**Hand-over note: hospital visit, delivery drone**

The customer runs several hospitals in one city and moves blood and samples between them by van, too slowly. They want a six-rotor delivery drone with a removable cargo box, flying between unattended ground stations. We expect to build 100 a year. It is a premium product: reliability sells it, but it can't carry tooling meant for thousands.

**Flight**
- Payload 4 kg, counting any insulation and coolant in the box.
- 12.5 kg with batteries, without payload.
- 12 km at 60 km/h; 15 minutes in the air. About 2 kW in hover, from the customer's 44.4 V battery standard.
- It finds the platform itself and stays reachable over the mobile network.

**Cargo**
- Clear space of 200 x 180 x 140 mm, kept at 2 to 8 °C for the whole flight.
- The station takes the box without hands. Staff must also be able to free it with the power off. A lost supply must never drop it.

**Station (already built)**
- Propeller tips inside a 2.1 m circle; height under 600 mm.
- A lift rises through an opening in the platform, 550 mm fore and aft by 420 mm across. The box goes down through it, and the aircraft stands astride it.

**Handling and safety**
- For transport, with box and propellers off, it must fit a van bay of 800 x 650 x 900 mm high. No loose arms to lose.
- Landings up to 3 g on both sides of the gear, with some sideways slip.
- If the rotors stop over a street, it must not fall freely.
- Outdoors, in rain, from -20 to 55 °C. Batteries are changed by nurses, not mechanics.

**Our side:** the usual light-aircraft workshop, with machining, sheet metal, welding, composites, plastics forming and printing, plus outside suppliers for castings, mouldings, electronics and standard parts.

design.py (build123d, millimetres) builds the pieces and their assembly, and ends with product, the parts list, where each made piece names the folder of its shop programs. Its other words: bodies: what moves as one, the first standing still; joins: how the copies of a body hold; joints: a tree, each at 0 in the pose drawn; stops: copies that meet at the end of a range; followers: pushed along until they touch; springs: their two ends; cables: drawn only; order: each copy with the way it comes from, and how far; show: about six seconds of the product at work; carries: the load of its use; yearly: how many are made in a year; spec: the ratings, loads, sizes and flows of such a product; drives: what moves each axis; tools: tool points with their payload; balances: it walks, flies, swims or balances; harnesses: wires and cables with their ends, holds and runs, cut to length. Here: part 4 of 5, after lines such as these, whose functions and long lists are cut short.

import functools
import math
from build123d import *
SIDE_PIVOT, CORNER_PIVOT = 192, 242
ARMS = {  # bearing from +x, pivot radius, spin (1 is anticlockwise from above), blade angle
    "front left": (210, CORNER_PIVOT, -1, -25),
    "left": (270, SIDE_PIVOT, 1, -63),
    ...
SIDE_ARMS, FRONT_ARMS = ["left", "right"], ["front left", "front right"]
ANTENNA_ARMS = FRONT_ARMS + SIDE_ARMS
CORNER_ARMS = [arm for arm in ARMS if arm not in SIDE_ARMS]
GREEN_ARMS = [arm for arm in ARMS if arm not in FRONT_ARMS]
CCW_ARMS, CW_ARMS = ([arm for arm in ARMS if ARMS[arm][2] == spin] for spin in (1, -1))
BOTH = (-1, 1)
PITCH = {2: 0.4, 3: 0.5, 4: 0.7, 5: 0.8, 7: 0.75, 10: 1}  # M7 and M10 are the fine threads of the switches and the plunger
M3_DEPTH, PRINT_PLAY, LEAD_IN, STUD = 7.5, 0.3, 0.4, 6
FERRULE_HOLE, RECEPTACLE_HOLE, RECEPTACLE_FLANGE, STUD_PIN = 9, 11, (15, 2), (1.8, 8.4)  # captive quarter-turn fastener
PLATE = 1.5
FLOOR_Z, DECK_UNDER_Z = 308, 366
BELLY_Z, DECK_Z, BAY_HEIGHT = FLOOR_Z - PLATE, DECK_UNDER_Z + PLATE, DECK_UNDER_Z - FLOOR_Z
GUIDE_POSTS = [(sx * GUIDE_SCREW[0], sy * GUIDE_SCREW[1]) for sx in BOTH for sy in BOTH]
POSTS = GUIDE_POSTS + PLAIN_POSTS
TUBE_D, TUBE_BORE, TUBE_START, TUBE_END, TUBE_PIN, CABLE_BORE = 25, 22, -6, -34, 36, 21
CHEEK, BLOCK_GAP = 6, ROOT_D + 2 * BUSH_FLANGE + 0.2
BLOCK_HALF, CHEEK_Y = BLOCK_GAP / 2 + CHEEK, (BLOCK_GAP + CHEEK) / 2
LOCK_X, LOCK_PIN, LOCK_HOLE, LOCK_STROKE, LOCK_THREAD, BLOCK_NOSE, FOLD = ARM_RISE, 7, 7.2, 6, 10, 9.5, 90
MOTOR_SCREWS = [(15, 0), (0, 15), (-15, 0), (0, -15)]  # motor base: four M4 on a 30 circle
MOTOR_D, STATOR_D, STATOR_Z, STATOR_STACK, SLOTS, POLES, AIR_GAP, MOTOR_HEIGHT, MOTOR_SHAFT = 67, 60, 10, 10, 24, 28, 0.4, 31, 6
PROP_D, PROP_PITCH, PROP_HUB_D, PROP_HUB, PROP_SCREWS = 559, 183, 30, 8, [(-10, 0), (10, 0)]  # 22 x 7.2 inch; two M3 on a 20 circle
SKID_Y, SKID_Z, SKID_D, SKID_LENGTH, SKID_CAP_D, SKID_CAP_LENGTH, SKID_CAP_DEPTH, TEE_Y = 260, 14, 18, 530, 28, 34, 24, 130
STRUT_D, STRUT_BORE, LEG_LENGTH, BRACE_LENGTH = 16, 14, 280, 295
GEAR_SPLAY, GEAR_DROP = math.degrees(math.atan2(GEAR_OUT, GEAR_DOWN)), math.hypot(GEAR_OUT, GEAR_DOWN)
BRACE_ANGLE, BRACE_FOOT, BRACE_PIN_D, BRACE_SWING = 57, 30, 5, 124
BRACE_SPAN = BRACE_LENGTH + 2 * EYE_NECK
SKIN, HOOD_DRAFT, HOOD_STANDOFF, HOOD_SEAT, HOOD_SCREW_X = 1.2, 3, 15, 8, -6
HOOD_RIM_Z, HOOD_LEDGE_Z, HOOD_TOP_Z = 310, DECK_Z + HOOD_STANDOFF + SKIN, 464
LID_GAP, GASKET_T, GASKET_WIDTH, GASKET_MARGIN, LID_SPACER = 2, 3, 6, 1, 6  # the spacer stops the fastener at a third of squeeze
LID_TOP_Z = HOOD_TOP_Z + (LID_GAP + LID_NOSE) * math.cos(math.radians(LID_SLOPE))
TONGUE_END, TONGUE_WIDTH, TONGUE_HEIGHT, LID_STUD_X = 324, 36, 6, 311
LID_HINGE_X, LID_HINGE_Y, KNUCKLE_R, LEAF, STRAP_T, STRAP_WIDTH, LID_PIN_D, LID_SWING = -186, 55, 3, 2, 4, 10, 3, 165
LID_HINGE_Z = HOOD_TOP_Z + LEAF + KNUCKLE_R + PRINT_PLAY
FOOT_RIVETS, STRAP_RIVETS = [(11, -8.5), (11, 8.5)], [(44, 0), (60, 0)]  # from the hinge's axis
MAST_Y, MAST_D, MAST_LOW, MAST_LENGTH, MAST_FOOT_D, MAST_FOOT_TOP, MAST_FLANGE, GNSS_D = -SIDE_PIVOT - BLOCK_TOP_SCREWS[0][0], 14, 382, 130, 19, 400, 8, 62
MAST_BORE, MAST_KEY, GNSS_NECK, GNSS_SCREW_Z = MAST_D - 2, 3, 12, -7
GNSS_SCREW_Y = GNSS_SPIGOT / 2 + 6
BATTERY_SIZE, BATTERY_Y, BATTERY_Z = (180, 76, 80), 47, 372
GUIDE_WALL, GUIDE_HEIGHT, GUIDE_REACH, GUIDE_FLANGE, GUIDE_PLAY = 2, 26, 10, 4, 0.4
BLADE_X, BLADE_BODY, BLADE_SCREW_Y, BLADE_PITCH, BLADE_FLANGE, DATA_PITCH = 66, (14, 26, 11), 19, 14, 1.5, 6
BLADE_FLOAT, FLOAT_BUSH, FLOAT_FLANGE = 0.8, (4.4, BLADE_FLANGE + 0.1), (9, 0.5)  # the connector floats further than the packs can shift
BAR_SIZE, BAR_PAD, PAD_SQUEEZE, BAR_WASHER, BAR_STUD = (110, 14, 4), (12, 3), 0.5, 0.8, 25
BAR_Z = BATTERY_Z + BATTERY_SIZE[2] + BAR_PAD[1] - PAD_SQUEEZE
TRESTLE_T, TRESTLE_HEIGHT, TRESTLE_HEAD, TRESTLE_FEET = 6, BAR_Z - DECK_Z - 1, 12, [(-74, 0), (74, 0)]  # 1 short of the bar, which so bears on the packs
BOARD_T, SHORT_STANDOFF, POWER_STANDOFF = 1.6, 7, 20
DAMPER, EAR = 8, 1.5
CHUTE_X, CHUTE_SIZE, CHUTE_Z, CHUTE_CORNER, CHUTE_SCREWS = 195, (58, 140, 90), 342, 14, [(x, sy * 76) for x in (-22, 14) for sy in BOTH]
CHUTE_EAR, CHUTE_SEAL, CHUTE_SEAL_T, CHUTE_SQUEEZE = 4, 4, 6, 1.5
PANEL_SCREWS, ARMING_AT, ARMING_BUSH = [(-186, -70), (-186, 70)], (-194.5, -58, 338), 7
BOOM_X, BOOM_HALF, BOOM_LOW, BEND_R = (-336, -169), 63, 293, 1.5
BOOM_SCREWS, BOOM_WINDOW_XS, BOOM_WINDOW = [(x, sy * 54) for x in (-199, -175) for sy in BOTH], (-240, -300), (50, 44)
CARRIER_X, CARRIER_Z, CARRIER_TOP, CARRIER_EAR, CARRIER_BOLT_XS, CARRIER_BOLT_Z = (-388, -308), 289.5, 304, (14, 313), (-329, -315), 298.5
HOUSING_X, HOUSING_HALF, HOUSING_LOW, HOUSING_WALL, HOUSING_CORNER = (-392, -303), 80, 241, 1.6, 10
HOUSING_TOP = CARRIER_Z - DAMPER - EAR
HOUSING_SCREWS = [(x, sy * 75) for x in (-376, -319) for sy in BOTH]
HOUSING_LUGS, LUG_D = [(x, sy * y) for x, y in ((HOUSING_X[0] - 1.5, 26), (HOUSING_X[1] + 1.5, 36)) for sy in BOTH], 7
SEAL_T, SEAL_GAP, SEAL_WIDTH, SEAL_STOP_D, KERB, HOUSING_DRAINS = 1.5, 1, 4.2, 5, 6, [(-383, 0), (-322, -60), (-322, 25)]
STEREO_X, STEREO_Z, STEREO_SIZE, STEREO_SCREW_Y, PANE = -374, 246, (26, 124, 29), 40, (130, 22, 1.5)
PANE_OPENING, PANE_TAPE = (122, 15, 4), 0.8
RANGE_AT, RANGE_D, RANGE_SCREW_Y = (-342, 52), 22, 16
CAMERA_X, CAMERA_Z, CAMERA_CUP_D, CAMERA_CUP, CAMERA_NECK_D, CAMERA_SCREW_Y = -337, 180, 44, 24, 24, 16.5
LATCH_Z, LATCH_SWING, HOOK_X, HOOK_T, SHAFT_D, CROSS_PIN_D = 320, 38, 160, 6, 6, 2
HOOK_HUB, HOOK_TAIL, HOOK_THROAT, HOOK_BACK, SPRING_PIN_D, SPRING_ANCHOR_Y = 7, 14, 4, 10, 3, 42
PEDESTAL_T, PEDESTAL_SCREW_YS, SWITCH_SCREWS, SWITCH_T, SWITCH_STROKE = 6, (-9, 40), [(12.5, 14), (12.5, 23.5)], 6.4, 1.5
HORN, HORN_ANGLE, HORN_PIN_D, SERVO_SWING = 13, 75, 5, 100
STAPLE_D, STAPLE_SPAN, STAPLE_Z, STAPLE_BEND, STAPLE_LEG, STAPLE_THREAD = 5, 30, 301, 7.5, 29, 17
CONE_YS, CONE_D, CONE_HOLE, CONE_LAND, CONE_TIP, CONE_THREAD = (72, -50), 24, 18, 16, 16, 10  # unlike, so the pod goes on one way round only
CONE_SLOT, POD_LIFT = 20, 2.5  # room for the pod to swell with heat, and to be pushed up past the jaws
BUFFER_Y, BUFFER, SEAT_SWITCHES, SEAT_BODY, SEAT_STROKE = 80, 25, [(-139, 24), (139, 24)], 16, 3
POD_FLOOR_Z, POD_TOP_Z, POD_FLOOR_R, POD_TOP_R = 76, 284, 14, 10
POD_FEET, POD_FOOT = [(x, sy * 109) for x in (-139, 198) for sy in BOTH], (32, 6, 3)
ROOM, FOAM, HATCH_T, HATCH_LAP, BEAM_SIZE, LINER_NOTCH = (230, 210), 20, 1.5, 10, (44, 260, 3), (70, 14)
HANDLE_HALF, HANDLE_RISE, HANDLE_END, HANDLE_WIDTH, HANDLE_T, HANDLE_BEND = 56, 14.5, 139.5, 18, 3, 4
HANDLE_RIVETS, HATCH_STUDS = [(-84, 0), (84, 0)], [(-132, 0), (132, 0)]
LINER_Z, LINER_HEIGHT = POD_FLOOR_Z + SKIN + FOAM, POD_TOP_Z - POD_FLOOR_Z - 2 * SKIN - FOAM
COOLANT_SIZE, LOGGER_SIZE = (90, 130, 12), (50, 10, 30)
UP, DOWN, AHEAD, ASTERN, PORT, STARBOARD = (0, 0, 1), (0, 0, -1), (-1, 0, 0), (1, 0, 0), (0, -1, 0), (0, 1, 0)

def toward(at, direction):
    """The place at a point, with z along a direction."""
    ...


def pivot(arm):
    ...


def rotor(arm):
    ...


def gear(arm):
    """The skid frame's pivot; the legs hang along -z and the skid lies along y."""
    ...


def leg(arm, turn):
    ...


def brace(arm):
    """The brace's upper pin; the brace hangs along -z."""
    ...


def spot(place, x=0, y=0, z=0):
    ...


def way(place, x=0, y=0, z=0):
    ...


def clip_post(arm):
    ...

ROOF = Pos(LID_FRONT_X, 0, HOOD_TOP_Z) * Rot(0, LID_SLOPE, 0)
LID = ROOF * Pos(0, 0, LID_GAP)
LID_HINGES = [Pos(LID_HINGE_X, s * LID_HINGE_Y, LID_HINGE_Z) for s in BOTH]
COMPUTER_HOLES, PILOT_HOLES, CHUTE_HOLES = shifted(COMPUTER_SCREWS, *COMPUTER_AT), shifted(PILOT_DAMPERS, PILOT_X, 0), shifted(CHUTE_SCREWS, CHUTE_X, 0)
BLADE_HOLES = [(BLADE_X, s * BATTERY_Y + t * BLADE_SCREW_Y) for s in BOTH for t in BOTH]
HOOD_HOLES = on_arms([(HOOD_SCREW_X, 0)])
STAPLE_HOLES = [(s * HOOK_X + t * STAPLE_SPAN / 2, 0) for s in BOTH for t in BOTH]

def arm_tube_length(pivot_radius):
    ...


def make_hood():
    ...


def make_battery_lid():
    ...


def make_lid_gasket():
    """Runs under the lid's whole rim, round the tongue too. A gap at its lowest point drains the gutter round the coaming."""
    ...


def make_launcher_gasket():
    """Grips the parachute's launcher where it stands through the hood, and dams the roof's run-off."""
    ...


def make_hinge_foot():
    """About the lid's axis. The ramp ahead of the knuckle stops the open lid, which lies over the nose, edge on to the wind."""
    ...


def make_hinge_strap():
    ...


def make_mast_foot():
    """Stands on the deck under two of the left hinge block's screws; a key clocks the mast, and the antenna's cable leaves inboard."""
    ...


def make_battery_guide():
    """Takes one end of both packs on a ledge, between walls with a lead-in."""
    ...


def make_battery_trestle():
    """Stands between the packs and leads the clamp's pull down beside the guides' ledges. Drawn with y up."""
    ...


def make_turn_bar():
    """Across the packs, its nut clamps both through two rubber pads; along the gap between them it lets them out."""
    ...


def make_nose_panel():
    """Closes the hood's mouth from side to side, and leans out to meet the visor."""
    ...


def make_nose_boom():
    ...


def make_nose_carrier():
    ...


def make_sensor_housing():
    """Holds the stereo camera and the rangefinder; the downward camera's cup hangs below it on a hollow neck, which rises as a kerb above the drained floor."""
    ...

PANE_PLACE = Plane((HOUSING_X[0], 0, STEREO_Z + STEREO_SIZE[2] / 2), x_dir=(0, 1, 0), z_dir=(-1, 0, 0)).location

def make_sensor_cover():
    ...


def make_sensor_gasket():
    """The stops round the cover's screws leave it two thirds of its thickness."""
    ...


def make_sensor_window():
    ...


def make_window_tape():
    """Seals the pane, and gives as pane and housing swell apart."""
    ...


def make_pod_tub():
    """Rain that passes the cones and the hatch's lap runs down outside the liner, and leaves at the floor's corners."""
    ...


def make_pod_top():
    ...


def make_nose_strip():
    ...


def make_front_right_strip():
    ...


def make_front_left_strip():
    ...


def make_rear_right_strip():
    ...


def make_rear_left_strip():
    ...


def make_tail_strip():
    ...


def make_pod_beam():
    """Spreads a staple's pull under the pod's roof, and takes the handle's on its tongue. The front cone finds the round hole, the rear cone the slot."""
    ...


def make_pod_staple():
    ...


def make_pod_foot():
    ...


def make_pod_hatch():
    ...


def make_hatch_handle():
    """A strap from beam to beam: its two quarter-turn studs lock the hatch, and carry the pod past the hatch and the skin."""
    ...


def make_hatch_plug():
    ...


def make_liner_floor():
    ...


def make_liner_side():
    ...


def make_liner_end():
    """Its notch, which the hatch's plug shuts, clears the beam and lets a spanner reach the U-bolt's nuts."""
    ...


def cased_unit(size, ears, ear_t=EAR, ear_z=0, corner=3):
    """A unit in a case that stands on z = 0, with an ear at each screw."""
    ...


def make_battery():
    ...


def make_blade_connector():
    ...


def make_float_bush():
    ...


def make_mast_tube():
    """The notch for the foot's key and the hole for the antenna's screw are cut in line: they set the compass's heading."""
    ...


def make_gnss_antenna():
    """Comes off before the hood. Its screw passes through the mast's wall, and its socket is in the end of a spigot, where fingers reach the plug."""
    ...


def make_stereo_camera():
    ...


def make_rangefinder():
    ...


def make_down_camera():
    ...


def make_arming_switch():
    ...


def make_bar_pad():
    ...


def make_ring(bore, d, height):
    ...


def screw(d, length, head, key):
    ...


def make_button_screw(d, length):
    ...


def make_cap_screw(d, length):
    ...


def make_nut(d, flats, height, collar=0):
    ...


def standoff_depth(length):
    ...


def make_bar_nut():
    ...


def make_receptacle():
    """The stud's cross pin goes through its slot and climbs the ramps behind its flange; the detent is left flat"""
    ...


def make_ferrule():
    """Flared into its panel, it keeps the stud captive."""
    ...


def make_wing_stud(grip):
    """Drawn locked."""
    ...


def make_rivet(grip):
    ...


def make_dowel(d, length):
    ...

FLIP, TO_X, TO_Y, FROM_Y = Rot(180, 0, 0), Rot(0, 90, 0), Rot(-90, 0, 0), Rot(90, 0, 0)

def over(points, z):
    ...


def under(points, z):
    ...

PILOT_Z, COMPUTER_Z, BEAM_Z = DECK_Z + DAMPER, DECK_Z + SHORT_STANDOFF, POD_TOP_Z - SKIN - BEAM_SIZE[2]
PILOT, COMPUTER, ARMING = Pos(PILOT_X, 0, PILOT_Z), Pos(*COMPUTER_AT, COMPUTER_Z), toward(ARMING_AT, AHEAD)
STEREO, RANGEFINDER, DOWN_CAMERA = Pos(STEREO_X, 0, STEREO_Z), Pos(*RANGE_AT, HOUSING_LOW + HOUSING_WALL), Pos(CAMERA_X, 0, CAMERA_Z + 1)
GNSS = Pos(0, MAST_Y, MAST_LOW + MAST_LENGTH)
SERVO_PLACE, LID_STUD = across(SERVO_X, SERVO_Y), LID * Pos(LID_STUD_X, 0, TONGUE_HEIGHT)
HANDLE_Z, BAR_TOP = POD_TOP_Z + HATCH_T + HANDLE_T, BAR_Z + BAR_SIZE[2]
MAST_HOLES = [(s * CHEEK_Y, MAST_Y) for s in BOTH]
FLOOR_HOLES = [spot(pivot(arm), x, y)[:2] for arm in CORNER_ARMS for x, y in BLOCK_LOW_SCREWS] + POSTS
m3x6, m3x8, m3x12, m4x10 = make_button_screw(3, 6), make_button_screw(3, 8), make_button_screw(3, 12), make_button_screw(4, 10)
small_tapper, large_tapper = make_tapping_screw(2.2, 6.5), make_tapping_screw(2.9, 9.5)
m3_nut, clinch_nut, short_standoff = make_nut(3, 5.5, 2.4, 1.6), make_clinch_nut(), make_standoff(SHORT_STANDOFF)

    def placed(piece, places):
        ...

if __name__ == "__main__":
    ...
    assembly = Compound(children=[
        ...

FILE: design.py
        *placed(make_blade_connector(), [Pos(BLADE_X, s * BATTERY_Y, DECK_Z) for s in BOTH]),  # Battery connector
        *placed(make_float_bush(), over(BLADE_HOLES, DECK_Z)),  # Float bush
        *placed(m3x6, over(COMPUTER_HOLES, COMPUTER_Z + EAR)),  # Unit screw, thread lock
        *placed(make_button_screw(3, 10), over(BLADE_HOLES, DECK_Z + FLOAT_BUSH[1] + FLOAT_FLANGE[1])),  # Connector screw
        *placed(m3x12, over(CHUTE_HOLES, DECK_Z + CHUTE_EAR)),  # Launcher screw
        *placed(m3_nut, under(BLADE_HOLES + CHUTE_HOLES, DECK_UNDER_Z)),  # Unit nut
        *placed(make_battery_guide(), [Pos(0, 0, DECK_Z) * Rot(0, 0, turn) for turn in (0, 180)]),  # Battery guide
        *placed(m3x12, over(GUIDE_POSTS, DECK_Z + GUIDE_FLANGE)),  # Guide screw, thread lock
        *placed(make_battery(), [Pos(0, s * BATTERY_Y, BATTERY_Z) for s in BOTH]),  # Battery
        Pos(0, TRESTLE_T / 2, DECK_Z) * FROM_Y * make_battery_trestle(),  # Battery trestle-1
        *placed(m3x8, under(TRESTLE_FEET, DECK_UNDER_Z)),  # Trestle screw, thread lock
        Pos(0, 0, BAR_TOP + 11) * screw(4, BAR_STUD, [(2, 0)], 2),  # Bar stud, thread lock-1
        Pos(0, 0, BAR_Z) * Rot(0, 0, 90) * make_turn_bar(),  # Turn bar-1
        *placed(make_bar_pad(), over([(0, s * BATTERY_Y) for s in BOTH], BAR_Z)),  # Bar pad
        Pos(0, 0, BAR_TOP) * make_ring(4.3, 9, BAR_WASHER),  # Bar washer-1
        Pos(0, 0, BAR_TOP + BAR_WASHER) * make_bar_nut(),  # Bar nut-1

        Pos() * make_hood(),  # Hood-1
        *placed(make_ring(3.2, 7, 0.5), over(HOOD_HOLES, HOOD_LEDGE_Z)),  # Hood washer
        *placed(m3x8, over(HOOD_HOLES, HOOD_LEDGE_Z + 0.5)),  # Hood screw, nylon patch
        LID * make_battery_lid(),  # Battery lid-1
        ROOF * make_lid_gasket(),  # Lid gasket-1
        Pos(CHUTE_X, 0, HOOD_LEDGE_Z) * make_launcher_gasket(),  # Launcher gasket-1
        *placed(make_hinge_foot(), LID_HINGES),  # Hinge foot
        *placed(make_hinge_strap(), LID_HINGES),  # Hinge strap

        *placed(make_dowel(LID_PIN_D, 2 * STRAP_WIDTH), [hinge * Pos(0, -STRAP_WIDTH, 0) * TO_Y for hinge in LID_HINGES]),  # Lid pin
        *placed(make_rivet(LEAF + SKIN), [hinge * p for hinge in LID_HINGES for p in over(FOOT_RIVETS, HOOD_TOP_Z + LEAF - LID_HINGE_Z)]),  # Foot rivet
        *placed(make_rivet(STRAP_T + SKIN), [hinge * p for hinge in LID_HINGES for p in over(STRAP_RIVETS, LID_TOP_Z + STRAP_T - LID_HINGE_Z)]),  # Strap rivet
        ROOF * Pos(LID_STUD_X, 0, -SKIN) * make_receptacle(),  # Lid receptacle-1
        LID * Pos(LID_STUD_X, 0, TONGUE_HEIGHT - SKIN - LID_SPACER) * make_ring(FERRULE_HOLE, 12, LID_SPACER),  # Lid spacer-1
        LID_STUD * make_ferrule(),  # Lid ferrule-1
        LID_STUD * make_wing_stud(TONGUE_HEIGHT + LID_GAP + SKIN),  # Lid stud-1
        Pos(0, MAST_Y, DECK_Z) * make_mast_foot(),  # Mast foot-1
        Pos(0, MAST_Y, MAST_LOW) * make_mast_tube(),  # Mast tube-1
        *placed(make_cap_screw(3, 16), over(MAST_HOLES, DECK_Z + MAST_FLANGE)),  # Mast screw, thread lock
        GNSS * make_gnss_antenna(),  # GNSS antenna-1
        GNSS * Pos(0, GNSS_SCREW_Y, GNSS_SCREW_Z) * TO_Y * screw(3, 6, [(1.5, 0)], 1.5),  # Antenna screw, nylon patch-1

        Pos() * make_nose_panel(),  # Nose panel-1
        *placed(large_tapper, under(PANEL_SCREWS, BELLY_Z)),  # Panel screw
        ARMING * make_arming_switch(),  # Arming switch-1
        *placed(make_nut(ARMING_BUSH, 10, 1.8), [ARMING, *under(SEAT_SWITCHES, BELLY_Z)]),  # Switch nut
        Pos() * make_nose_boom(),  # Nose boom-1
        *placed(m3x8, under(BOOM_SCREWS, BELLY_Z - PLATE)),  # Boom screw
        *placed(m3_nut, over(BOOM_SCREWS, FLOOR_Z)),  # Boom nut
        Pos() * make_nose_carrier(),  # Nose carrier-1
        *placed(m3x6, [toward((x, s * (BOOM_HALF + 0.1 + PLATE), CARRIER_BOLT_Z), (0, s, 0)) for s in BOTH for x in CARRIER_BOLT_XS]),  # Carrier screw, thread lock
        *placed(clinch_nut, [Pos(x, s * (BOOM_HALF - PLATE), CARRIER_BOLT_Z) * Rot(s * 90, 0, 0) for s in BOTH for x in CARRIER_BOLT_XS]),  # Boom clinch nut
        Pos() * make_sensor_housing(),  # Sensor housing-1
        Pos(0, 0, HOUSING_TOP) * make_sensor_cover(),  # Sensor cover-1
        *placed(large_tapper, over(HOUSING_SCREWS, HOUSING_TOP + EAR)),  # Housing screw
        *placed(small_tapper, over(HOUSING_LUGS, HOUSING_TOP + EAR)),  # Lug screw
        Pos(0, 0, HOUSING_TOP - SEAL_GAP) * make_sensor_gasket(),  # Sensor gasket-1
        PANE_PLACE * make_window_tape(),  # Window tape-1
        PANE_PLACE * Pos(0, 0, PANE_TAPE) * make_sensor_window(),  # Sensor window-1
        STEREO * make_stereo_camera(),  # Stereo camera-1
        RANGEFINDER * make_rangefinder(),  # Rangefinder-1
        *placed(m3x12, under([(STEREO_X, s * STEREO_SCREW_Y) for s in BOTH], HOUSING_LOW)),  # Stereo screw, thread lock
        *placed(m3x8, under([(RANGE_AT[0], RANGE_AT[1] + s * RANGE_SCREW_Y) for s in BOTH], HOUSING_LOW)),  # Rangefinder screw, nylon patch
        DOWN_CAMERA * make_down_camera(),  # Down camera-1
        *placed(small_tapper, under([(CAMERA_X, s * CAMERA_SCREW_Y) for s in BOTH], CAMERA_Z + 1)),  # Camera screw

        Pos() * make_pod_tub(),  # Pod tub-1
        Pos() * make_pod_top(),  # Pod top-1
        Pos() * make_nose_strip(),  # Nose strip-1
        Pos() * make_front_left_strip(),  # Front left strip-1
        Pos() * make_front_right_strip(),  # Front right strip-1
        Pos() * make_rear_left_strip(),  # Rear left strip-1
        Pos() * make_rear_right_strip(),  # Rear right strip-1
        Pos() * make_tail_strip(),  # Tail strip-1
        *placed(make_pod_foot(), under(POD_FEET, POD_FLOOR_Z)),  # Pod foot
        *placed(make_pod_beam(), [Pos(-HOOK_X, 0, BEAM_Z + BEAM_SIZE[2]) * Rot(0, 180, 0), Pos(HOOK_X, 0, BEAM_Z)]),  # Pod beam
        *placed(make_receptacle(), over(HATCH_STUDS, BEAM_Z)),  # Hatch receptacle
        *placed(make_pod_staple(), [Pos(s * HOOK_X, 0, STAPLE_Z) for s in BOTH]),  # Pod U-bolt
        *placed(make_nut(5, 8, 2.5), over(STAPLE_HOLES, POD_TOP_Z)),  # U-bolt nut
        *placed(make_nut(5, 8, 4.7, 1.5), under(STAPLE_HOLES, BEAM_Z)),  # U-bolt lock nut
        Pos(0, 0, LINER_Z - FOAM) * make_liner_floor(),  # Liner floor-1
        *placed(make_liner_side(), [Rot(0, 0, turn) * Pos(0, ROOM[1] / 2, LINER_Z + LINER_HEIGHT / 2) * TO_Y for turn in (0, 180)]),  # Liner side
        *placed(make_liner_end(), [Rot(0, 0, turn) * Pos(0, ROOM[0] / 2, LINER_Z + LINER_HEIGHT / 2) * TO_Y for turn in (90, 270)]),  # Liner end
        *placed(cased_unit(COOLANT_SIZE, []), [Pos(s * (ROOM[0] - COOLANT_SIZE[0]) / 2, 0, LINER_Z) for s in BOTH]),  # Coolant pack
        Pos(0, (ROOM[1] - LOGGER_SIZE[1]) / 2, LINER_Z + LINER_HEIGHT / 2) * cased_unit(LOGGER_SIZE, []),  # Temperature logger-1
        Pos(0, 0, POD_TOP_Z) * make_pod_hatch(),  # Pod hatch-1
        Pos(0, 0, POD_TOP_Z + HATCH_T) * make_hatch_handle(),  # Hatch handle-1
        *placed(make_rivet(HANDLE_T + HATCH_T), over(HANDLE_RIVETS, HANDLE_Z)),  # Handle rivet
        *placed(make_ferrule(), over(HATCH_STUDS, HANDLE_Z)),  # Hatch ferrule
        *placed(make_wing_stud(HANDLE_Z - BEAM_Z), over(HATCH_STUDS, HANDLE_Z)),  # Hatch stud
        Pos(0, 0, POD_TOP_Z - FOAM) * make_hatch_plug(),  # Hatch plug-1
    ])


# ---------------------------------------------------------------- Product

ARM_NUMBERS = list(enumerate(ARMS, 1))
SIDE_NUMBERS = list(enumerate(SIDE_ARMS, 1))
BLACK_ALLOY, BLACK, WHITE, ORANGE, CARBON = "#1c1c1e anodised aluminium", "black plastic", "white plastic", "#f26a14 plastic", "#1b1c1f plastic"
MOTOR = "outrunner motor 6010 KV150, 24 slots 28 poles, 44.4 V 1000 W, sensorless"
MICROSWITCH = "sealed subminiature microswitch 30 V 0.1 A with leads and 2 mm overtravel"
PLUNGER, SERVO = "spring index plunger M10x1, hardened pin 7 x 6", "standard waterproof digital servo 5 V 2.5 N m, 3.5 A at stall, with potentiometer and 13 mm horn"
SEAT_SWITCH, CAPTIVE = "sealed plunger switch 30 V 0.1 A with leads, M7 bush, 1.5 mm pretravel and 6 mm travel", "captive quarter-turn wing stud with spring, flare-in, 400 N"
STRIPS = [f"{place} strip" for place in ("Nose", "Front left", "Front right", "Rear left", "Rear right", "Tail")]


def made(folder, material, finish):
    return {"folder": folder, "material": material, "finish": finish}


def bought(name, material, finish, grams, threads=()):
    return {"bought": name, "material": material, "finish": finish, "grams": grams, **({"threads": list(threads)} if threads else {})}


def standard(name, finish="stainless steel"):
    return {"bought": name, "finish": finish}


def thread(d, x, y, start, end, male=False):
    return {"male": male, "d": d, "pitch": PITCH[d], "from": [x, y, start], "to": [x, y, end]}


def carbon_tube(d, bore, length):
    return bought(f"roll-wrapped carbon fibre tube {d} x {bore} x {length}, outside ground to 0.05", "carbon fibre", CARBON, round(math.pi / 4 * (d * d - bore * bore) * length * 0.00155))


def standoff(length, flats, grams):
    return bought(f"male-female hexagon spacer M3 x {length}, {flats} across flats", "aluminium", "aluminium", grams,
                  [thread(3, 0, 0, 0, -STUD, True), thread(3, 0, 0, length, length - standoff_depth(length))])


def lot(name, count, k=1):
    """The k-th lot of count copies of a piece."""
    return [f"{name}-{n}" for n in range((k - 1) * count + 1, k * count + 1)]


def put(copies, direction=UP, travel=120):
    return {"put": [copies] if isinstance(copies, str) else copies, "from": list(direction), "travel": travel}


def group(name, first, *steps):
    return {"group": name, "steps": [{"put": [first]}, *steps]}


def tube_of(arm):
    return f"Side arm tube-{SIDE_ARMS.index(arm) + 1}" if arm in SIDE_ARMS else f"Corner arm tube-{CORNER_ARMS.index(arm) + 1}"


def propeller_of(arm):
    return f"Propeller CCW-{CCW_ARMS.index(arm) + 1}" if arm in CCW_ARMS else f"Propeller CW-{CW_ARMS.index(arm) + 1}"


def antenna_of(arm):
    """The holder and the whip under an arm, if it has one."""
    if arm not in ANTENNA_ARMS:
        return []
    n = ANTENNA_ARMS.index(arm)
    return [f"Antenna holder-{n + 1}", f"{'Long' if arm in FRONT_ARMS else 'Short'} antenna-{n % 2 + 1}"]


def collar_of(arm):
    return [f"Brace collar-{SIDE_ARMS.index(arm) + 1}"] if arm in SIDE_ARMS else []


def lens_of(arm):
    return f"Red lens-{FRONT_ARMS.index(arm) + 1}" if arm in FRONT_ARMS else f"Green lens-{GREEN_ARMS.index(arm) + 1}"


DAMPER_STUDS = [thread(3, 0, 0, 0, -STUD, True), thread(3, 0, 0, DAMPER, DAMPER + STUD, True)]
PIECES = {
    "Bottom plate": made("bottom_plate", "aluminium 7075-T6", BLACK_ALLOY),
    "Deck": made("deck", "aluminium 7075-T6", BLACK_ALLOY),
    "Belly cover": made("belly_cover", "PC", BLACK),
    "Side wall": made("side_wall", "aluminium 5052-H32", BLACK_ALLOY),
    "Spacer post": made("spacer_post", "aluminium 6061-T6", "#b3201c anodised aluminium"),
    "Harness clip": made("harness_clip", "PA12", BLACK),
    "Hinge block": made("hinge_block", "aluminium 7075-T6", BLACK_ALLOY),
    "Arm root": made("arm_root", "aluminium 7075-T6", BLACK_ALLOY),
    "Hinge pin": made("hinge_pin", "alloy steel 42CrMo4", "zinc steel"),
    "Gear pin": made("gear_pin", "alloy steel 42CrMo4", "zinc steel"),
    "Bridle thimble": made("bridle_thimble", "aluminium 6061-T6", BLACK_ALLOY),
    "Motor mount": made("motor_mount", "aluminium 6061-T6", BLACK_ALLOY),
    "Motor cover": made("motor_cover", "PA12", BLACK),
    "Red lens": made("lamp_lens", "PETG", "#ff3a20 clear plastic"),
    "Green lens": made("lamp_lens", "PETG", "#20e070 clear plastic"),
    "Lamp board": made("lamp_board", "FR4", "green plastic"),
    "Hub cap": made("propeller_cap", "aluminium 6061-T6", BLACK_ALLOY),
    "Antenna holder": made("antenna_clip", "PA12", BLACK),
    "Leg bracket": made("leg_bracket", "aluminium 6061-T6", BLACK_ALLOY),
    "Leg yoke": made("leg_yoke", "aluminium 6061-T6", BLACK_ALLOY),
    "Brace eye": made("brace_eye", "aluminium 6061-T6", BLACK_ALLOY),
    "Skid tee": made("skid_tee", "PA12", BLACK),
    "Brace tee": made("brace_tee", "PA12", BLACK),
    "Brace collar": made("brace_collar", "PA12", BLACK),
    "Latch shaft": made("latch_shaft", "aluminium 7075-T6", "hard anodised aluminium"),
    "Cargo hook": made("cargo_hook", "stainless steel 304", "stainless steel"),
    "Latch lever": made("latch_lever", "aluminium 6061-T6", "anodised aluminium"),
    "Latch pedestal": made("latch_pedestal", "aluminium 6061-T6", "anodised aluminium"),
    "Latch spring": made("latch_spring", "stainless steel 304", "stainless steel"),
    "Servo cradle": made("servo_cradle", "PA12", BLACK),
    "Locating cone": made("locating_cone", "acetal (POM)", BLACK),
    "Power board": made("power_board", "FR4", "green plastic"),
    "Regulator board": made("regulator_board", "FR4", "green plastic"),
    "Battery guide": made("battery_guide", "PA12", BLACK),
    "Battery trestle": made("battery_trestle", "aluminium 6061-T6", "anodised aluminium"),
    "Turn bar": made("turn_bar", "aluminium 7075-T6", "#b3201c anodised aluminium"),
    "Hood": made("hood", "ASA", WHITE),
    "Battery lid": made("battery_lid", "ASA", WHITE),
    "Lid gasket": made("lid_gasket", "foam", "grey foam"),
    "Launcher gasket": made("launcher_gasket", "foam", "grey foam"),
    "Hinge foot": made("hinge_foot", "PA12", BLACK),
    "Hinge strap": made("hinge_strap", "PA12", BLACK),
    "Mast foot": made("mast_foot", "PA12", BLACK),
    "Nose panel": made("nose_panel", "PA12", "light grey plastic"),
    "Nose boom": made("nose_boom", "aluminium 5052-H32", "anodised aluminium"),
    "Nose carrier": made("nose_carrier", "aluminium 5052-H32", BLACK_ALLOY),
    "Sensor housing": made("sensor_housing", "PA12", BLACK),
    "Sensor cover": made("sensor_cover", "ASA", BLACK),
    "Sensor gasket": made("sensor_gasket", "foam", "black foam"),
    "Sensor window": made("sensor_window", "acrylic", "clear"),
    "Pod tub": made("pod_tub", "ASA", ORANGE),
    "Pod top": made("pod_top", "ASA", ORANGE),
    **{strip: made(strip.lower().replace(" ", "_"), "PA12", WHITE) for strip in STRIPS},
    "Pod foot": made("pod_foot", "ASA", ORANGE),
    "Pod hatch": made("pod_hatch", "ASA", ORANGE),
    "Hatch handle": made("hatch_handle", "aluminium 5052-H32", BLACK_ALLOY),
    "Pod beam": made("pod_beam", "aluminium 6061-T6", "anodised aluminium"),
    "Pod U-bolt": made("pod_staple", "stainless steel 304", "stainless steel"),
    "Liner floor": made("liner_floor", "foam", "white foam"),
    "Liner side": made("liner_side", "foam", "white foam"),
    "Liner end": made("liner_end", "foam", "white foam"),
    "Hatch plug": made("hatch_plug", "foam", "white foam"),

    "Corner arm tube": carbon_tube(TUBE_D, TUBE_BORE, arm_tube_length(CORNER_PIVOT)),
    "Side arm tube": carbon_tube(TUBE_D, TUBE_BORE, arm_tube_length(SIDE_PIVOT)),
    "Leg tube": carbon_tube(STRUT_D, STRUT_BORE, LEG_LENGTH),
    "Brace tube": carbon_tube(STRUT_D, STRUT_BORE, BRACE_LENGTH),
    "Skid tube": carbon_tube(SKID_D, SKID_D - 2, SKID_LENGTH),
    "Mast tube": carbon_tube(MAST_D, MAST_BORE, MAST_LENGTH),
    "Motor stator": bought(MOTOR, "aluminium", BLACK_ALLOY, 92, [thread(4, x, y, 0, 7) for x, y in MOTOR_SCREWS]),
    "Motor winding": bought(MOTOR, "copper", "copper", 42),
    "Motor bearing": bought(MOTOR, "stainless steel", "steel", 3),
    "Motor bell": bought(MOTOR, "aluminium", "#2c2d31 anodised aluminium", 36, [thread(3, x, y, MOTOR_HEIGHT, MOTOR_HEIGHT - 7) for x, y in PROP_SCREWS]),
    "Motor magnets": bought(MOTOR, "steel", "#2c2d31 blackened steel", 49),
    "Propeller CCW": bought("carbon propeller 22 x 7.2 inch CCW", "carbon fibre", CARBON, 38),
    "Propeller CW": bought("carbon propeller 22 x 7.2 inch CW", "carbon fibre", CARBON, 38),
    "Speed controller": bought("potted sensorless ESC 12S 44.4 V 40 A", "aluminium", "#1f4fa8 anodised aluminium", 22),
    "Plunger body": bought(PLUNGER, "stainless steel", "blackened steel", 5, [thread(LOCK_THREAD, 0, 0, 0, -CHEEK, True)]),
    "Plunger pin": bought(PLUNGER, "stainless steel", BLACK, 7),
    "Pivot bush": bought("flanged polymer plain bush 6 x 8 x 6", "PA6", "dark grey plastic", 0.3),
    "Latch bush": bought("flanged polymer plain bush 6 x 8 x 6", "PA6", "dark grey plastic", 0.3),
    "Arm grommet": bought("rubber grommet 7 x 12", "rubber EPDM", "black rubber", 0.6),
    "Nose grommet": bought("rubber grommet 5 x 12", "rubber EPDM", "black rubber", 0.6),
    "Long antenna": bought("4G/5G whip antenna 222 mm with coax lead", "TPU", BLACK, 16),
    "Short antenna": bought("4G/5G diversity whip antenna 190 mm with coax lead", "TPU", BLACK, 14),
    "Skid cap": bought("rubber end cap for 18 mm tube", "rubber EPDM", "black rubber", 12),
    "Brace bolt": bought("shoulder screw 5 x 15, M4", "stainless steel", "blackened steel", 4, [thread(4, 0, 0, -15, -22, True)]),
    "Brace pin": bought("ball-lock pin 5 x 15", "stainless steel", "blackened steel", 6),
    "Fork bush": bought("stainless bush 5 H11 x 7 x 4", "stainless steel", "stainless steel", 0.6),
    "Servo case": bought(SERVO, "aluminium", BLACK, 56),
    "Servo output": bought(SERVO, "aluminium", "aluminium", 6),
    "Latch switch": bought(MICROSWITCH, "PBT", BLACK, 2),
    "Switch button": bought(MICROSWITCH, "PBT", "red plastic", 0.1),
    "Seat switch": bought(SEAT_SWITCH, "PBT", BLACK, 3, [thread(ARMING_BUSH, 0, 0, 0, -6, True)]),
    "Seat plunger": bought(SEAT_SWITCH, "PBT", BLACK, 0.5),
    "Arming switch": bought("sealed latching push switch 30 V 0.5 A with M7 bush", "PBT", "light grey plastic", 3, [thread(ARMING_BUSH, 0, 0, -4, 3, True)]),
    "Switch nut": bought("panel nut M7 x 0.75", "brass", "nickel", 0.7, [thread(ARMING_BUSH, 0, 0, 0, 1.8)]),
    "Pod buffer": bought("sponge rubber buffer 16 x 25, 4 N/mm, with M4 insert", "foam", "black rubber", 3, [thread(4, 0, 0, 0, -CONE_THREAD)]),
    "Damper": bought("rubber bobbin mount 8 x 8 with two M3 studs", "rubber EPDM", "black rubber", 1.5, DAMPER_STUDS),
    "Gel mount": bought("silicone gel mount 8 x 8, 0.6 N/mm, with two M3 studs", "silicone", "light blue rubber", 1.3, DAMPER_STUDS),
    "Battery": bought("lithium polymer battery 12S 44.4 V 10 Ah in a hard case, for parallel use, with CAN BMS protection, thermistor, fuse and isolating anti-spark switch", "PC-ABS", "dark grey plastic", 2150),
    "Battery connector": bought("floating blind-mate battery connector, 2 poles 60 V 80 A and 2 data pins", "PBT", "yellow plastic", 15),
    "Float bush": bought("flanged spacer 3.2 x 4.4 x 1.6", "stainless steel", "stainless steel", 0.3),
    "Flight controller": bought("flight controller 5 V 2.5 W with three IMUs and two barometers", "aluminium", "dark grey anodised aluminium", 55),
    "Mission computer": bought("mission computer 5 V 8 W in a finned case", "aluminium", BLACK_ALLOY, 90),
    "Modem": bought("4G/5G modem 5 V 2 W with two antenna sockets", "aluminium", "aluminium", 28),
    "Backup receiver": bought("GNSS receiver with patch antenna and compass, 5 V 0.3 W", "ABS", BLACK, 16),
    "GNSS antenna": bought("RTK GNSS antenna with receiver and compass, 5 V 1 W", "ASA", BLACK, 52,
                           [{**thread(3, 0, 0, 0, 0), "from": [0, GNSS_SCREW_Y, GNSS_SCREW_Z], "to": [0, MAST_D / 2, GNSS_SCREW_Z]}]),
    "Parachute": bought("parachute for 20 kg in its launcher, with four-leg bridle, self-powered trigger and safety pin", "PA6", WHITE, 560),
    "Window tape": bought("double-sided acrylic foam tape 0.8 mm", "foam", "black foam", 0.6),
    "Stereo camera": bought("stereo depth camera 5 V 2 W, 95 mm base", "aluminium", "dark grey anodised aluminium", 105, [thread(3, 0, s * STEREO_SCREW_Y, 0, 8) for s in BOTH]),
    "Rangefinder": bought("laser rangefinder 5 V 0.5 W", "PC", BLACK, 18, [thread(3, 0, s * RANGE_SCREW_Y, 0, 8) for s in BOTH]),
    "Down camera": bought("landing camera 5 V 1 W", "PC", BLACK, 16),
    "Coolant pack": bought("phase-change coolant pack, 5 C", "HDPE", "blue plastic", 110),
    "Temperature logger": bought("wireless temperature logger, self-contained", "ABS", WHITE, 15),
    **dict.fromkeys(["Lid receptacle", "Hatch receptacle"], bought("bond-on quarter-turn receptacle with cam and detent", "aluminium", "aluminium", 1.2)),
    **dict.fromkeys(["Lid ferrule", "Hatch ferrule"], bought(CAPTIVE, "aluminium", BLACK_ALLOY, 1)),
    **dict.fromkeys(["Lid stud", "Hatch stud"], bought(CAPTIVE, "stainless steel", BLACK_ALLOY, 5)),
    "Cross pin": bought("slotted spring pin ISO 8752 2 x 14", "stainless steel", "stainless steel", 0.2),
    "Skid pin": bought("slotted spring pin ISO 8752 2 x 22", "stainless steel", "blackened steel", 0.4),
    "Block dowel": bought("grooved pin ISO 8745 3 x 8", "stainless steel", "stainless steel", 0.4),
    "Lid spacer": bought("nylon spacer 9 x 12 x 6", "PA6", BLACK, 0.3),
    "Tail pin": bought("grooved pin with neck DIN 1469 3 x 12", "stainless steel", "stainless steel", 0.6),
    "Anchor pin": bought("grooved pin with neck DIN 1469 3 x 20", "stainless steel", "stainless steel", 1),
    "Bar nut": bought("knurled nut M4 with nylon insert", "aluminium", BLACK_ALLOY, 2.5, [thread(4, 0, 0, 0, 9.2)]),

    **dict.fromkeys(["Board screw, thread lock", "Unit screw, thread lock", "Controller screw, thread lock", "Carrier screw, thread lock", "Wall screw, thread lock"], standard("ISO7380 M3x6")),
    **dict.fromkeys(["Belly screw, thread lock", "Deck screw, thread lock", "Pedestal screw, thread lock", "Trestle screw, thread lock", "Boom screw", "Hood screw, nylon patch"], standard("ISO7380 M3x8")),
    **dict.fromkeys(["Cover screw, thread lock", "Rangefinder screw, nylon patch"], standard("ISO7380 M3x8", "blackened stainless steel")),
    **dict.fromkeys(["Bracket screw, thread lock", "Guide screw, thread lock", "Stereo screw, thread lock", "Launcher screw"], standard("ISO7380 M3x12", "blackened stainless steel")),
    "Cone screw, nylon patch": standard("ISO7380 M4x10"),
    "Connector screw": standard("ISO7380 M3x10"),
    "Collar screw, nylon patch": standard("ISO7380 M3x6", "blackened stainless steel"),
    "Bridle screw, thread lock": standard("ISO7380 M5x12", "blackened stainless steel"),
    "Bar stud, thread lock": standard(f"ISO4026 M4x{BAR_STUD}"),
    "Bar washer": standard("NYLON M4", WHITE),
    "Bar pad": standard("FOOT 12x3", "black rubber"),
    **dict.fromkeys(["Lamp screw", "Camera screw", "Lug screw"], standard("TAPPING 2.2x6.5")),
    **dict.fromkeys(["Servo screw", "Cradle screw", "Panel screw", "Housing screw"], standard("TAPPING 2.9x9.5")),
    **dict.fromkeys(["Tee nut", "Damper nut", "Floor nut", "Deck nut", "Unit nut", "Boom nut"], standard("ISO10511 M3", "blackened stainless steel")),
    **dict.fromkeys(["Floor standoff", "Deck standoff"], standoff(SHORT_STANDOFF, 5.5, 0.5)),
    **dict.fromkeys(["Boom clinch nut", "Wall clinch nut"], standard("CLINCH M3")),
    "Foot rivet": standard("RIVET 3x3.2", "aluminium"),
    "Strap rivet": standard("RIVET 3x5.2", "aluminium"),
    "Handle rivet": standard("RIVET 3x4.5", "aluminium"),
    "Antenna screw, nylon patch": standard("ISO4026 M3x6", "blackened stainless steel"),
    "Tall standoff": standoff(POWER_STANDOFF, 5.5, 1.4),
    "Hood standoff": standoff(HOOD_STANDOFF, HOOD_SEAT, 2.2),
    "Tube screw, thread lock": standard("ISO7380 M3x4", "blackened stainless steel"),
    "Clamp screw, thread lock": standard("ISO4762 M3x12", "blackened stainless steel"),
    **dict.fromkeys(["Hub screw, thread lock", "Mast screw, thread lock"], standard("ISO4762 M3x16", "blackened stainless steel")),
    "Motor screw, thread lock": standard("ISO10642 M4x10"),
    "Tee screw": standard("ISO4762 M3x30", "blackened stainless steel"),
    "Switch screw, thread lock": standard("ISO4762 M2x12"),
    "Brace nut": standard("ISO10511 M4", "blackened stainless steel"),
    "U-bolt nut": standard("ISO4035 M5"),
    "U-bolt lock nut": standard("ISO7040 M5"),
    "Hood washer": standard("NYLON M3", WHITE),
    "E-clip": standard("DIN6799 5"),
    "Lid pin": standard("ISO2338 3x20"),
}

BODIES = {
    "frame": [],
    "latch": ["Latch shaft-1", "Tail pin-1", *lot("Cargo hook", 2), *lot("Latch lever", 2), *lot("Cross pin", 4)],
    "servo horn": ["Servo output-1"],
    "pod": ["Pod tub-1", "Pod top-1", "Liner floor-1", "Temperature logger-1", *lot("Pod foot", 4), *lot("Pod beam", 2), *lot("Pod U-bolt", 2), *lot("U-bolt nut", 4), *lot("U-bolt lock nut", 4),
            *lot("Liner side", 2), *lot("Liner end", 2), *lot("Coolant pack", 2), *lot("Hatch receptacle", 2), *[f"{strip}-1" for strip in STRIPS]],
    "switch button": ["Switch button-1"],
    "hatch": ["Pod hatch-1", "Hatch plug-1", "Hatch handle-1", *lot("Handle rivet", 2), *lot("Hatch ferrule", 2)],
    "lid": ["Battery lid-1", "Lid spacer-1", "Lid ferrule-1", *lot("Hinge strap", 2), *lot("Strap rivet", 4)],
    "lid stud": ["Lid stud-1"],
    "turn bar": ["Turn bar-1", *lot("Bar pad", 2)],
    "bar nut": ["Bar nut-1"],
}
POD_DROP, STUD_TURN, BAR_NUT_OUT, BAR_NUT_OFF, BRACE_PIN_OUT = 700, 90, 360 * 3, 360 * 15, 25
ENDS = list(enumerate(("front", "rear"), 1))
POD_OFF = {"latch servo": SERVO_SWING, "pod release": POD_DROP}
LID_OPEN = {"lid stud": STUD_TURN, "lid": LID_SWING}
JOINTS = [
    {"name": "latch servo", "type": "hinge", "on": "frame", "moves": "servo horn", "at": spot(SERVO_PLACE), "axis": ASTERN, "range": [0, SERVO_SWING]},
    {"name": "cargo latch", "type": "hinge", "on": "frame", "moves": "latch", "at": [0, 0, LATCH_Z], "axis": ASTERN, "range": [0, LATCH_SWING]},
    {"name": "latch switch", "type": "slide", "on": "frame", "moves": "switch button", "at": [HOOK_X, 0, LATCH_Z + HOOK_TAIL], "axis": PORT, "range": [0, SWITCH_STROKE]},
    {"name": "pod release", "type": "slide", "on": "frame", "moves": "pod", "at": [0, 0, POD_TOP_Z], "axis": DOWN, "range": [-POD_LIFT, POD_DROP], "comes_out": True, "lifted": True,
     "after": {"latch servo": SERVO_SWING}, "holds_by": ["Cargo hook-1", "Pod U-bolt-1"]},
    {"name": "hatch", "type": "slide", "on": "pod", "moves": "hatch", "at": [0, 0, POD_TOP_Z], "axis": UP, "range": [0, 2 * FOAM], "comes_out": True, "lifted": True,
     "after": {**POD_OFF, **{f"{end} hatch stud": STUD_TURN for _, end in ENDS}}, "holds_by": ["Hatch plug-1", "Liner side-1"]},
    {"name": "lid stud", "type": "hinge", "on": "lid", "moves": "lid stud", "at": spot(LID_STUD), "axis": way(ROOF, z=1), "range": [0, STUD_TURN], "holds_by": ["Lid ferrule-1", "Lid stud-1"]},
    {"name": "lid", "type": "hinge", "on": "frame", "moves": "lid", "at": spot(LID_HINGES[0]), "axis": [0, -1, 0], "range": [0, LID_SWING], "after": {"lid stud": STUD_TURN}},
    {"name": "bar nut", "type": "screw", "on": "frame", "moves": "bar nut", "at": [0, 0, BAR_TOP], "axis": UP, "pitch": PITCH[4], "range": [0, BAR_NUT_OFF], "comes_out": True, "after": LID_OPEN},
    {"name": "turn bar", "type": "hinge", "on": "frame", "moves": "turn bar", "at": [0, 0, BAR_Z], "axis": UP, "after": {**LID_OPEN, "bar nut": BAR_NUT_OUT}, "holds_by": ["Bar washer-1", "Turn bar-1"]},
]
STOPS = [{"joint": "lid", "at": LID_SWING, "between": ["Hinge strap-1", "Hinge foot-1"]}, *[{"joint": "cargo latch", "at": at, "between": ["Cargo hook-1", "Bottom plate-1"]} for at in (0, LATCH_SWING)],
         {"joint": "pod release", "at": -POD_LIFT, "between": ["Pod top-1", "Locating cone-1"]}]
DRIVES = [{"joint": "latch servo", "by": ["Servo case-1", "Servo output-1"], "rated": 0.8, "peak": 2.5, "speed": 300}]
FOLLOWERS = [{"joint": "cargo latch", "between": ["Latch lever-2", "Servo output-1"], "toward": -1}, {"joint": "latch switch", "between": ["Switch button-1", "Cargo hook-2"], "toward": 1}]
JOINS = [
    *[[dowel, f"Hinge block-{k}", "press"] for k, _ in ARM_NUMBERS for dowel in lot("Block dowel", 2, k)],
    *[[copy, "Nose boom-1", "press"] for copy in lot("Boom clinch nut", 4)],
    *[[copy, f"Side wall-{k}", "press"] for k in range(1, 5) for copy in lot("Wall clinch nut", 2, k) + lot("Wall clinch nut", 2, k + 4)],
    # Bushes, spring pins and grooved pins are sold oversize and drawn as fitted
    *[[f"Latch bush-{k}", f"Latch pedestal-{k}", "press"] for k in (1, 2)],
    *[[pin, "Latch shaft-1", "press"] for pin in lot("Cross pin", 4)],
    ["Tail pin-1", "Cargo hook-1", "press"], ["Anchor pin-1", "Latch pedestal-1", "press"],
    *[[f"Lid pin-{k}", f"Hinge foot-{k}", "glue"] for k in (1, 2)],
    ["Lid receptacle-1", "Hood-1", "glue"], ["Lid gasket-1", "Hood-1", "glue"], ["Lid spacer-1", "Battery lid-1", "glue"],
    ["Lid ferrule-1", "Battery lid-1", "crimp"], ["Launcher gasket-1", "Hood-1", "glue"], ["Belly cover-1", "Bottom plate-1", "glue"], ["Sensor gasket-1", "Sensor housing-1", "glue"],
    *[[pad, "Turn bar-1", "glue"] for pad in lot("Bar pad", 2)],
    *[[f"{strip}-1", skin, "glue"] for strip in STRIPS for skin in ("Pod tub-1", "Pod top-1")],
    ["Backup receiver-1", "Deck-1", "glue"], ["Temperature logger-1", "Liner side-1", "glue"],  # on adhesive pads that peel off
    ["Mast tube-1", "Mast foot-1", "glue"], ["Window tape-1", "Sensor housing-1", "glue"], ["Sensor window-1", "Window tape-1", "glue"],
    ["Pod top-1", "Pod tub-1", "glue"], ["Liner floor-1", "Pod tub-1", "glue"], ["Hatch plug-1", "Pod hatch-1", "glue"],
    *[[foot, "Pod tub-1", "glue"] for foot in lot("Pod foot", 4)],
    *[[panel, other, "glue"] for panel in lot("Liner side", 2) + lot("Liner end", 2) for other in ("Liner floor-1", "Pod top-1")],
    *[[pack, "Liner floor-1", "rests"] for pack in lot("Coolant pack", 2)],
]

for k, end in ENDS:
    BODIES[f"{end} hatch stud"], BODIES[f"{end} seat plunger"] = [f"Hatch stud-{k}"], [f"Seat plunger-{k}"]
    JOINTS += [
        {"name": f"{end} hatch stud", "type": "hinge", "on": "hatch", "moves": f"{end} hatch stud", "at": [*HATCH_STUDS[k - 1], HANDLE_Z], "axis": UP, "range": [0, STUD_TURN],
         "lifted": True, "after": POD_OFF, "holds_by": [f"Hatch ferrule-{k}", f"Hatch stud-{k}"]},
        {"name": f"{end} seat switch", "type": "slide", "on": "frame", "moves": f"{end} seat plunger", "at": [*SEAT_SWITCHES[k - 1], FLOOR_Z], "axis": DOWN, "range": [-SEAT_STROKE, SEAT_STROKE]}]
    FOLLOWERS += [{"joint": f"{end} seat switch", "between": [f"Seat plunger-{k}", "Pod top-1"], "toward": 1}]
    JOINS += [[f"Hatch ferrule-{k}", "Hatch handle-1", "crimp"], [f"Hatch receptacle-{k}", f"Pod beam-{k}", "glue"]]

for k, arm in ARM_NUMBERS:
    BODIES[f"{arm} arm"] = [
        tube_of(arm), lens_of(arm), *antenna_of(arm), *collar_of(arm), *lot("Motor screw, thread lock", 4, k),
        *[f"{name}-{k}" for name in ("Arm root", "Motor mount", "Arm grommet", "Motor stator", "Motor winding", "Speed controller", "Motor cover", "Lamp board")],
        *[copy for name in ("Pivot bush", "Motor bearing", "Lamp screw") for copy in lot(name, 2, k)],
        *[copy for name in ("Tube", "Clamp", "Controller", "Cover") for copy in lot(f"{name} screw, thread lock", 2, k)]]
    BODIES[f"{arm} rotor"] = [propeller_of(arm), f"Motor bell-{k}", f"Motor magnets-{k}", f"Hub cap-{k}", *lot("Hub screw, thread lock", 2, k)]
    BODIES[f"{arm} lock"] = [f"Plunger pin-{k}"]
    blades_along = {f"{arm} rotor": (ARMS[arm][0] - ARMS[arm][3]) % 180}
    gear_in = {f"{arm} brace pin": BRACE_PIN_OUT, f"{arm} brace": BRACE_SWING, f"{arm} skid fold": 2 * GEAR_SPLAY} if arm in SIDE_ARMS else {}
    JOINTS += [
        {"name": f"{arm} lock", "type": "slide", "on": "frame", "moves": f"{arm} lock", "at": spot(pivot(arm), LOCK_X, BLOCK_HALF), "axis": way(pivot(arm), y=1), "range": [0, LOCK_STROKE],
         "holds_by": [f"Plunger body-{k}", f"Plunger pin-{k}"]},
        {"name": f"{arm} fold", "type": "hinge", "on": "frame", "moves": f"{arm} arm", "at": spot(pivot(arm)), "axis": way(pivot(arm), y=1), "range": [0, FOLD], "lifted": True,
         "after": {**POD_OFF, **blades_along, **gear_in, f"{arm} lock": LOCK_STROKE}, "holds_by": [f"Plunger pin-{k}", f"Arm root-{k}"]},
        {"name": f"{arm} rotor", "type": "hinge", "on": f"{arm} arm", "moves": f"{arm} rotor", "at": spot(rotor(arm), z=STATOR_Z), "axis": UP}]
    STOPS += [{"joint": f"{arm} fold", "at": 0, "between": [f"Arm root-{k}", f"Hinge block-{k}"]}, {"joint": f"{arm} fold", "at": FOLD, "between": [f"Arm root-{k}", "Bottom plate-1"]}]
    DRIVES += [{"joint": f"{arm} rotor", "by": [f"Motor stator-{k}", f"Motor bell-{k}"], "rated": 0.9, "peak": 1.5, "speed": 5400 * 6}]
    JOINS += [[tube_of(arm), f"Arm root-{k}", "glue"], [f"Motor mount-{k}", tube_of(arm), "clamp"], [lens_of(arm), f"Motor cover-{k}", "glue"], [f"Arm grommet-{k}", f"Motor mount-{k}", "snap"],
              [f"Harness clip-{k}", f"Spacer post-{POSTS.index(clip_post(arm)) + 1}", "glue"],
              *[[bush, f"Arm root-{k}", "press"] for bush in lot("Pivot bush", 2, k)], *[[ring, tube_of(arm), "glue"] for ring in antenna_of(arm)[:1] + collar_of(arm)]]
JOINS += [[*antenna_of(arm), "glue"] for arm in ANTENNA_ARMS]

for k, arm in SIDE_NUMBERS:
    BODIES[f"{arm} skid"] = [f"Skid tube-{k}", f"Brace tee-{k}", f"Leg yoke-{k}", f"Skid pin-{k}", *[copy for name in ("Fork bush", "Leg tube", "Skid tee", "Tee screw", "Tee nut", "Skid cap") for copy in lot(name, 2, k)]]
    BODIES[f"{arm} arm"] += [f"Brace bolt-{k}", f"Brace nut-{k}", f"Collar screw, nylon patch-{k}"]
    BODIES[f"{arm} brace"] = [f"Brace tube-{k}", *lot("Brace eye", 2, k)]
    BODIES[f"{arm} brace pin"] = [f"Brace pin-{k}"]
    BODIES[f"{arm} battery"] = [f"Battery-{k}"]
    JOINTS += [
        {"name": f"{arm} skid fold", "type": "hinge", "on": "frame", "moves": f"{arm} skid", "at": spot(gear(arm)), "axis": way(gear(arm), y=1), "range": [0, 2 * GEAR_SPLAY], "lifted": True,
         "after": {**POD_OFF, f"{arm} brace pin": BRACE_PIN_OUT, f"{arm} brace": BRACE_SWING}, "holds_by": [f"Brace pin-{k}", f"Fork bush-{2 * k}"]},
        # The pin's own balls keep it in until its button is pressed; once out it is in the hand, not on the brace
        {"name": f"{arm} brace pin", "type": "slide", "on": f"{arm} brace", "moves": f"{arm} brace pin", "at": spot(brace(arm), z=-BRACE_SPAN), "axis": way(brace(arm), y=1), "range": [0, BRACE_PIN_OUT], "comes_out": True},
        {"name": f"{arm} brace", "type": "hinge", "on": f"{arm} arm", "moves": f"{arm} brace", "at": spot(brace(arm)), "axis": way(brace(arm), y=-1), "range": [0, BRACE_SWING], "lifted": True,
         "after": {f"{arm} brace pin": BRACE_PIN_OUT}, "holds_by": [f"Brace pin-{k}", f"Fork bush-{2 * k}"]},
        {"name": f"{arm} battery", "type": "slide", "on": "frame", "moves": f"{arm} battery", "at": [0, BOTH[k - 1] * BATTERY_Y, BATTERY_Z], "axis": UP, "range": [0, 120], "comes_out": True,
         "after": {**LID_OPEN, "bar nut": BAR_NUT_OUT, "turn bar": 90}, "holds_by": "hand"}]  # in the hand while it is lifted; once seated, the turn bar holds it down
    STOPS += [{"joint": f"{arm} skid fold", "at": at, "between": [f"Leg yoke-{k}", f"Leg bracket-{k}"]} for at in (0, 2 * GEAR_SPLAY)]
    JOINS += [[f"Brace tee-{k}", f"Skid tube-{k}", "glue"], [f"Skid pin-{k}", f"Brace tee-{k}", "press"], *[[bush, f"Brace tee-{k}", "glue"] for bush in lot("Fork bush", 2, k)]]
    for n in (2 * k - 1, 2 * k):
        JOINS += [[f"Skid tee-{n}", f"Skid tube-{k}", "glue"], [f"Leg yoke-{k}", f"Leg tube-{n}", "glue"], [f"Brace eye-{n}", f"Brace tube-{k}", "glue"], [f"Skid cap-{n}", f"Skid tube-{k}", "press"]]


def arm_steps(k, arm):
    """Builds an arm on the bench and pins it into its block."""
    out, left, right = way(pivot(arm), x=1), way(pivot(arm), y=1), way(pivot(arm), y=-1)
    motor_parts = [f"Motor {name}-{k}" for name in ("stator", "winding", "bell", "magnets")] + lot("Motor bearing", 2, k)
    return [
        group(f"{arm} motor pod", f"Motor mount-{k}", put(f"Arm grommet-{k}", way(pivot(arm), x=-1)), put(motor_parts), put(lot("Motor screw, thread lock", 4, k), DOWN),
              put(f"Speed controller-{k}", DOWN), put(lot("Controller screw, thread lock", 2, k), DOWN)),
        group(f"{arm} arm", f"Arm root-{k}", put(f"Pivot bush-{2 * k - 1}", right), put(f"Pivot bush-{2 * k}", left), put(tube_of(arm), out),
              *[put(ring, out, 450) for ring in antenna_of(arm)[:1] + collar_of(arm)], *[put(whip, DOWN) for whip in antenna_of(arm)[1:]],
              put(f"@{arm} motor pod", out), put(lot("Tube screw, thread lock", 2, k)), put(lot("Clamp screw, thread lock", 2, k), right)),
        put(f"@{arm} arm", out), put(f"Hinge pin-{k}", right, 60), put(f"E-clip-{k}", out, 50), put([f"Plunger body-{k}", f"Plunger pin-{k}"], left, 40)]


def cover_steps(k, arm):
    return [group(f"{arm} cover", f"Motor cover-{k}", put(lens_of(arm), way(pivot(arm), x=1)), put(f"Lamp board-{k}"), put(lot("Lamp screw", 2, k))),
            put(f"@{arm} cover", DOWN), put(lot("Cover screw, thread lock", 2, k), DOWN)]


def lock_stud(panel, k, at, axis):
    return {**put([f"{panel} ferrule-{k}", f"{panel} stud-{k}"], axis, 30), "turn": {"at": at, "axis": axis, "angle": STUD_TURN}}


def gear_steps(k, arm):
    """Pins legs and brace under the side arm, and slides the skid through their three tees, which so line up before they are bonded."""
    ahead, behind = way(gear(arm), y=1), way(gear(arm), y=-1)
    steps = []
    for n, turn in ((2 * k - 1, 0), (2 * k, 180)):
        strut = leg(arm, turn)
        steps += [put(f"Leg tube-{n}", way(strut, z=-1)), put(f"Skid tee-{n}", way(strut, z=-1)), put(f"Tee screw-{n}", way(strut, y=1), 40), put(f"Tee nut-{n}", way(strut, y=-1), 12)]
    return [put(f"Collar screw, nylon patch-{k}"), group(f"{arm} legs", f"Leg yoke-{k}", *steps), put(f"@{arm} legs", way(gear(arm), z=-1)),
            put(f"Gear pin-{k}", behind, 70), put(f"E-clip-{6 + k}", way(gear(arm), x=1), 20),
            group(f"{arm} brace", f"Brace tube-{k}", put(f"Brace eye-{2 * k - 1}", way(brace(arm), z=1)), put(f"Brace eye-{2 * k}", way(brace(arm), z=-1))),
            put(f"@{arm} brace", way(brace(arm), x=1), 40), put(f"Brace bolt-{k}", ahead), put(f"Brace nut-{k}", behind),
            group(f"{arm} brace tee", f"Brace tee-{k}", put(f"Fork bush-{2 * k - 1}", behind), put(f"Fork bush-{2 * k}", ahead)),
            put(f"@{arm} brace tee", way(brace(arm), z=-1)), put(f"Brace pin-{k}", ahead, 40),
            put(f"Skid tube-{k}", ahead, SKID_LENGTH), put(f"Skid pin-{k}", way(brace(arm), x=1), 40), put(f"Skid cap-{2 * k - 1}", ahead), put(f"Skid cap-{2 * k}", behind)]


ORDER = [
    {"put": ["Bottom plate-1"]},
    put(lot("Tall standoff", 4) + lot("Floor standoff", 12) + lot("Seat switch", 2) + lot("Seat plunger", 2) + ["Nose grommet-1"]), put([*lot("Floor nut", 16), "Switch nut-2", "Switch nut-3", "Belly cover-1"], DOWN),
    group("boom", "Nose boom-1", put(lot("Boom clinch nut", 2), STARBOARD, 20), put(lot("Boom clinch nut", 2, 2), PORT, 20)), put("@boom", DOWN), put(lot("Boom screw", 4), DOWN), put(lot("Boom nut", 4)),
    *[step for k, arm in ARM_NUMBERS for step in (group(f"{arm} block", f"Hinge block-{k}", put(lot("Block dowel", 2, k), DOWN)), put(f"@{arm} block"))],
    put(lot("Spacer post", len(POSTS))), put(lot("Belly screw, thread lock", len(FLOOR_HOLES)), DOWN), put(lot("Harness clip", 6)),
    put(lot("Leg bracket", 2), DOWN), put(lot("Bracket screw, thread lock", 8), DOWN),
    put(lot("Locating cone", 2) + lot("Pod buffer", 2), DOWN), put(lot("Cone screw, nylon patch", 4)),

    group("front pedestal", "Latch pedestal-1", put(["Latch bush-1", "Anchor pin-1"], AHEAD)),
    group("rear pedestal", "Latch pedestal-2", put("Latch bush-2", ASTERN), put(["Latch switch-1", "Switch button-1"], ASTERN), put(lot("Switch screw, thread lock", 2), ASTERN)),
    group("servo", "Servo cradle-1", put(["Servo case-1", "Servo output-1"], AHEAD), put(lot("Servo screw", 4), AHEAD)),
    group("latch", "Latch shaft-1", put("@front pedestal", AHEAD), put("@rear pedestal", ASTERN), put("Cargo hook-1", AHEAD), put("Cargo hook-2", ASTERN),
          put("Latch lever-1", AHEAD), put("Latch lever-2", ASTERN), put(lot("Cross pin", 4), STARBOARD), put("Tail pin-1", AHEAD), put("Latch spring-1", AHEAD)),
    {"put": ["@latch"], "path": [[0, 12, 0], [0, 0, 120]]}, put("@servo"), put(lot("Pedestal screw, thread lock", 4) + lot("Cradle screw", 2), DOWN),
    put(["Power board-1", *lot("Regulator board", 2), *lot("Modem", 2)]), put(lot("Board screw, thread lock", 16)),

    *[step for k, arm in ARM_NUMBERS for step in arm_steps(k, arm)],
    *[step for k, arm in ARM_NUMBERS for step in cover_steps(k, arm)],
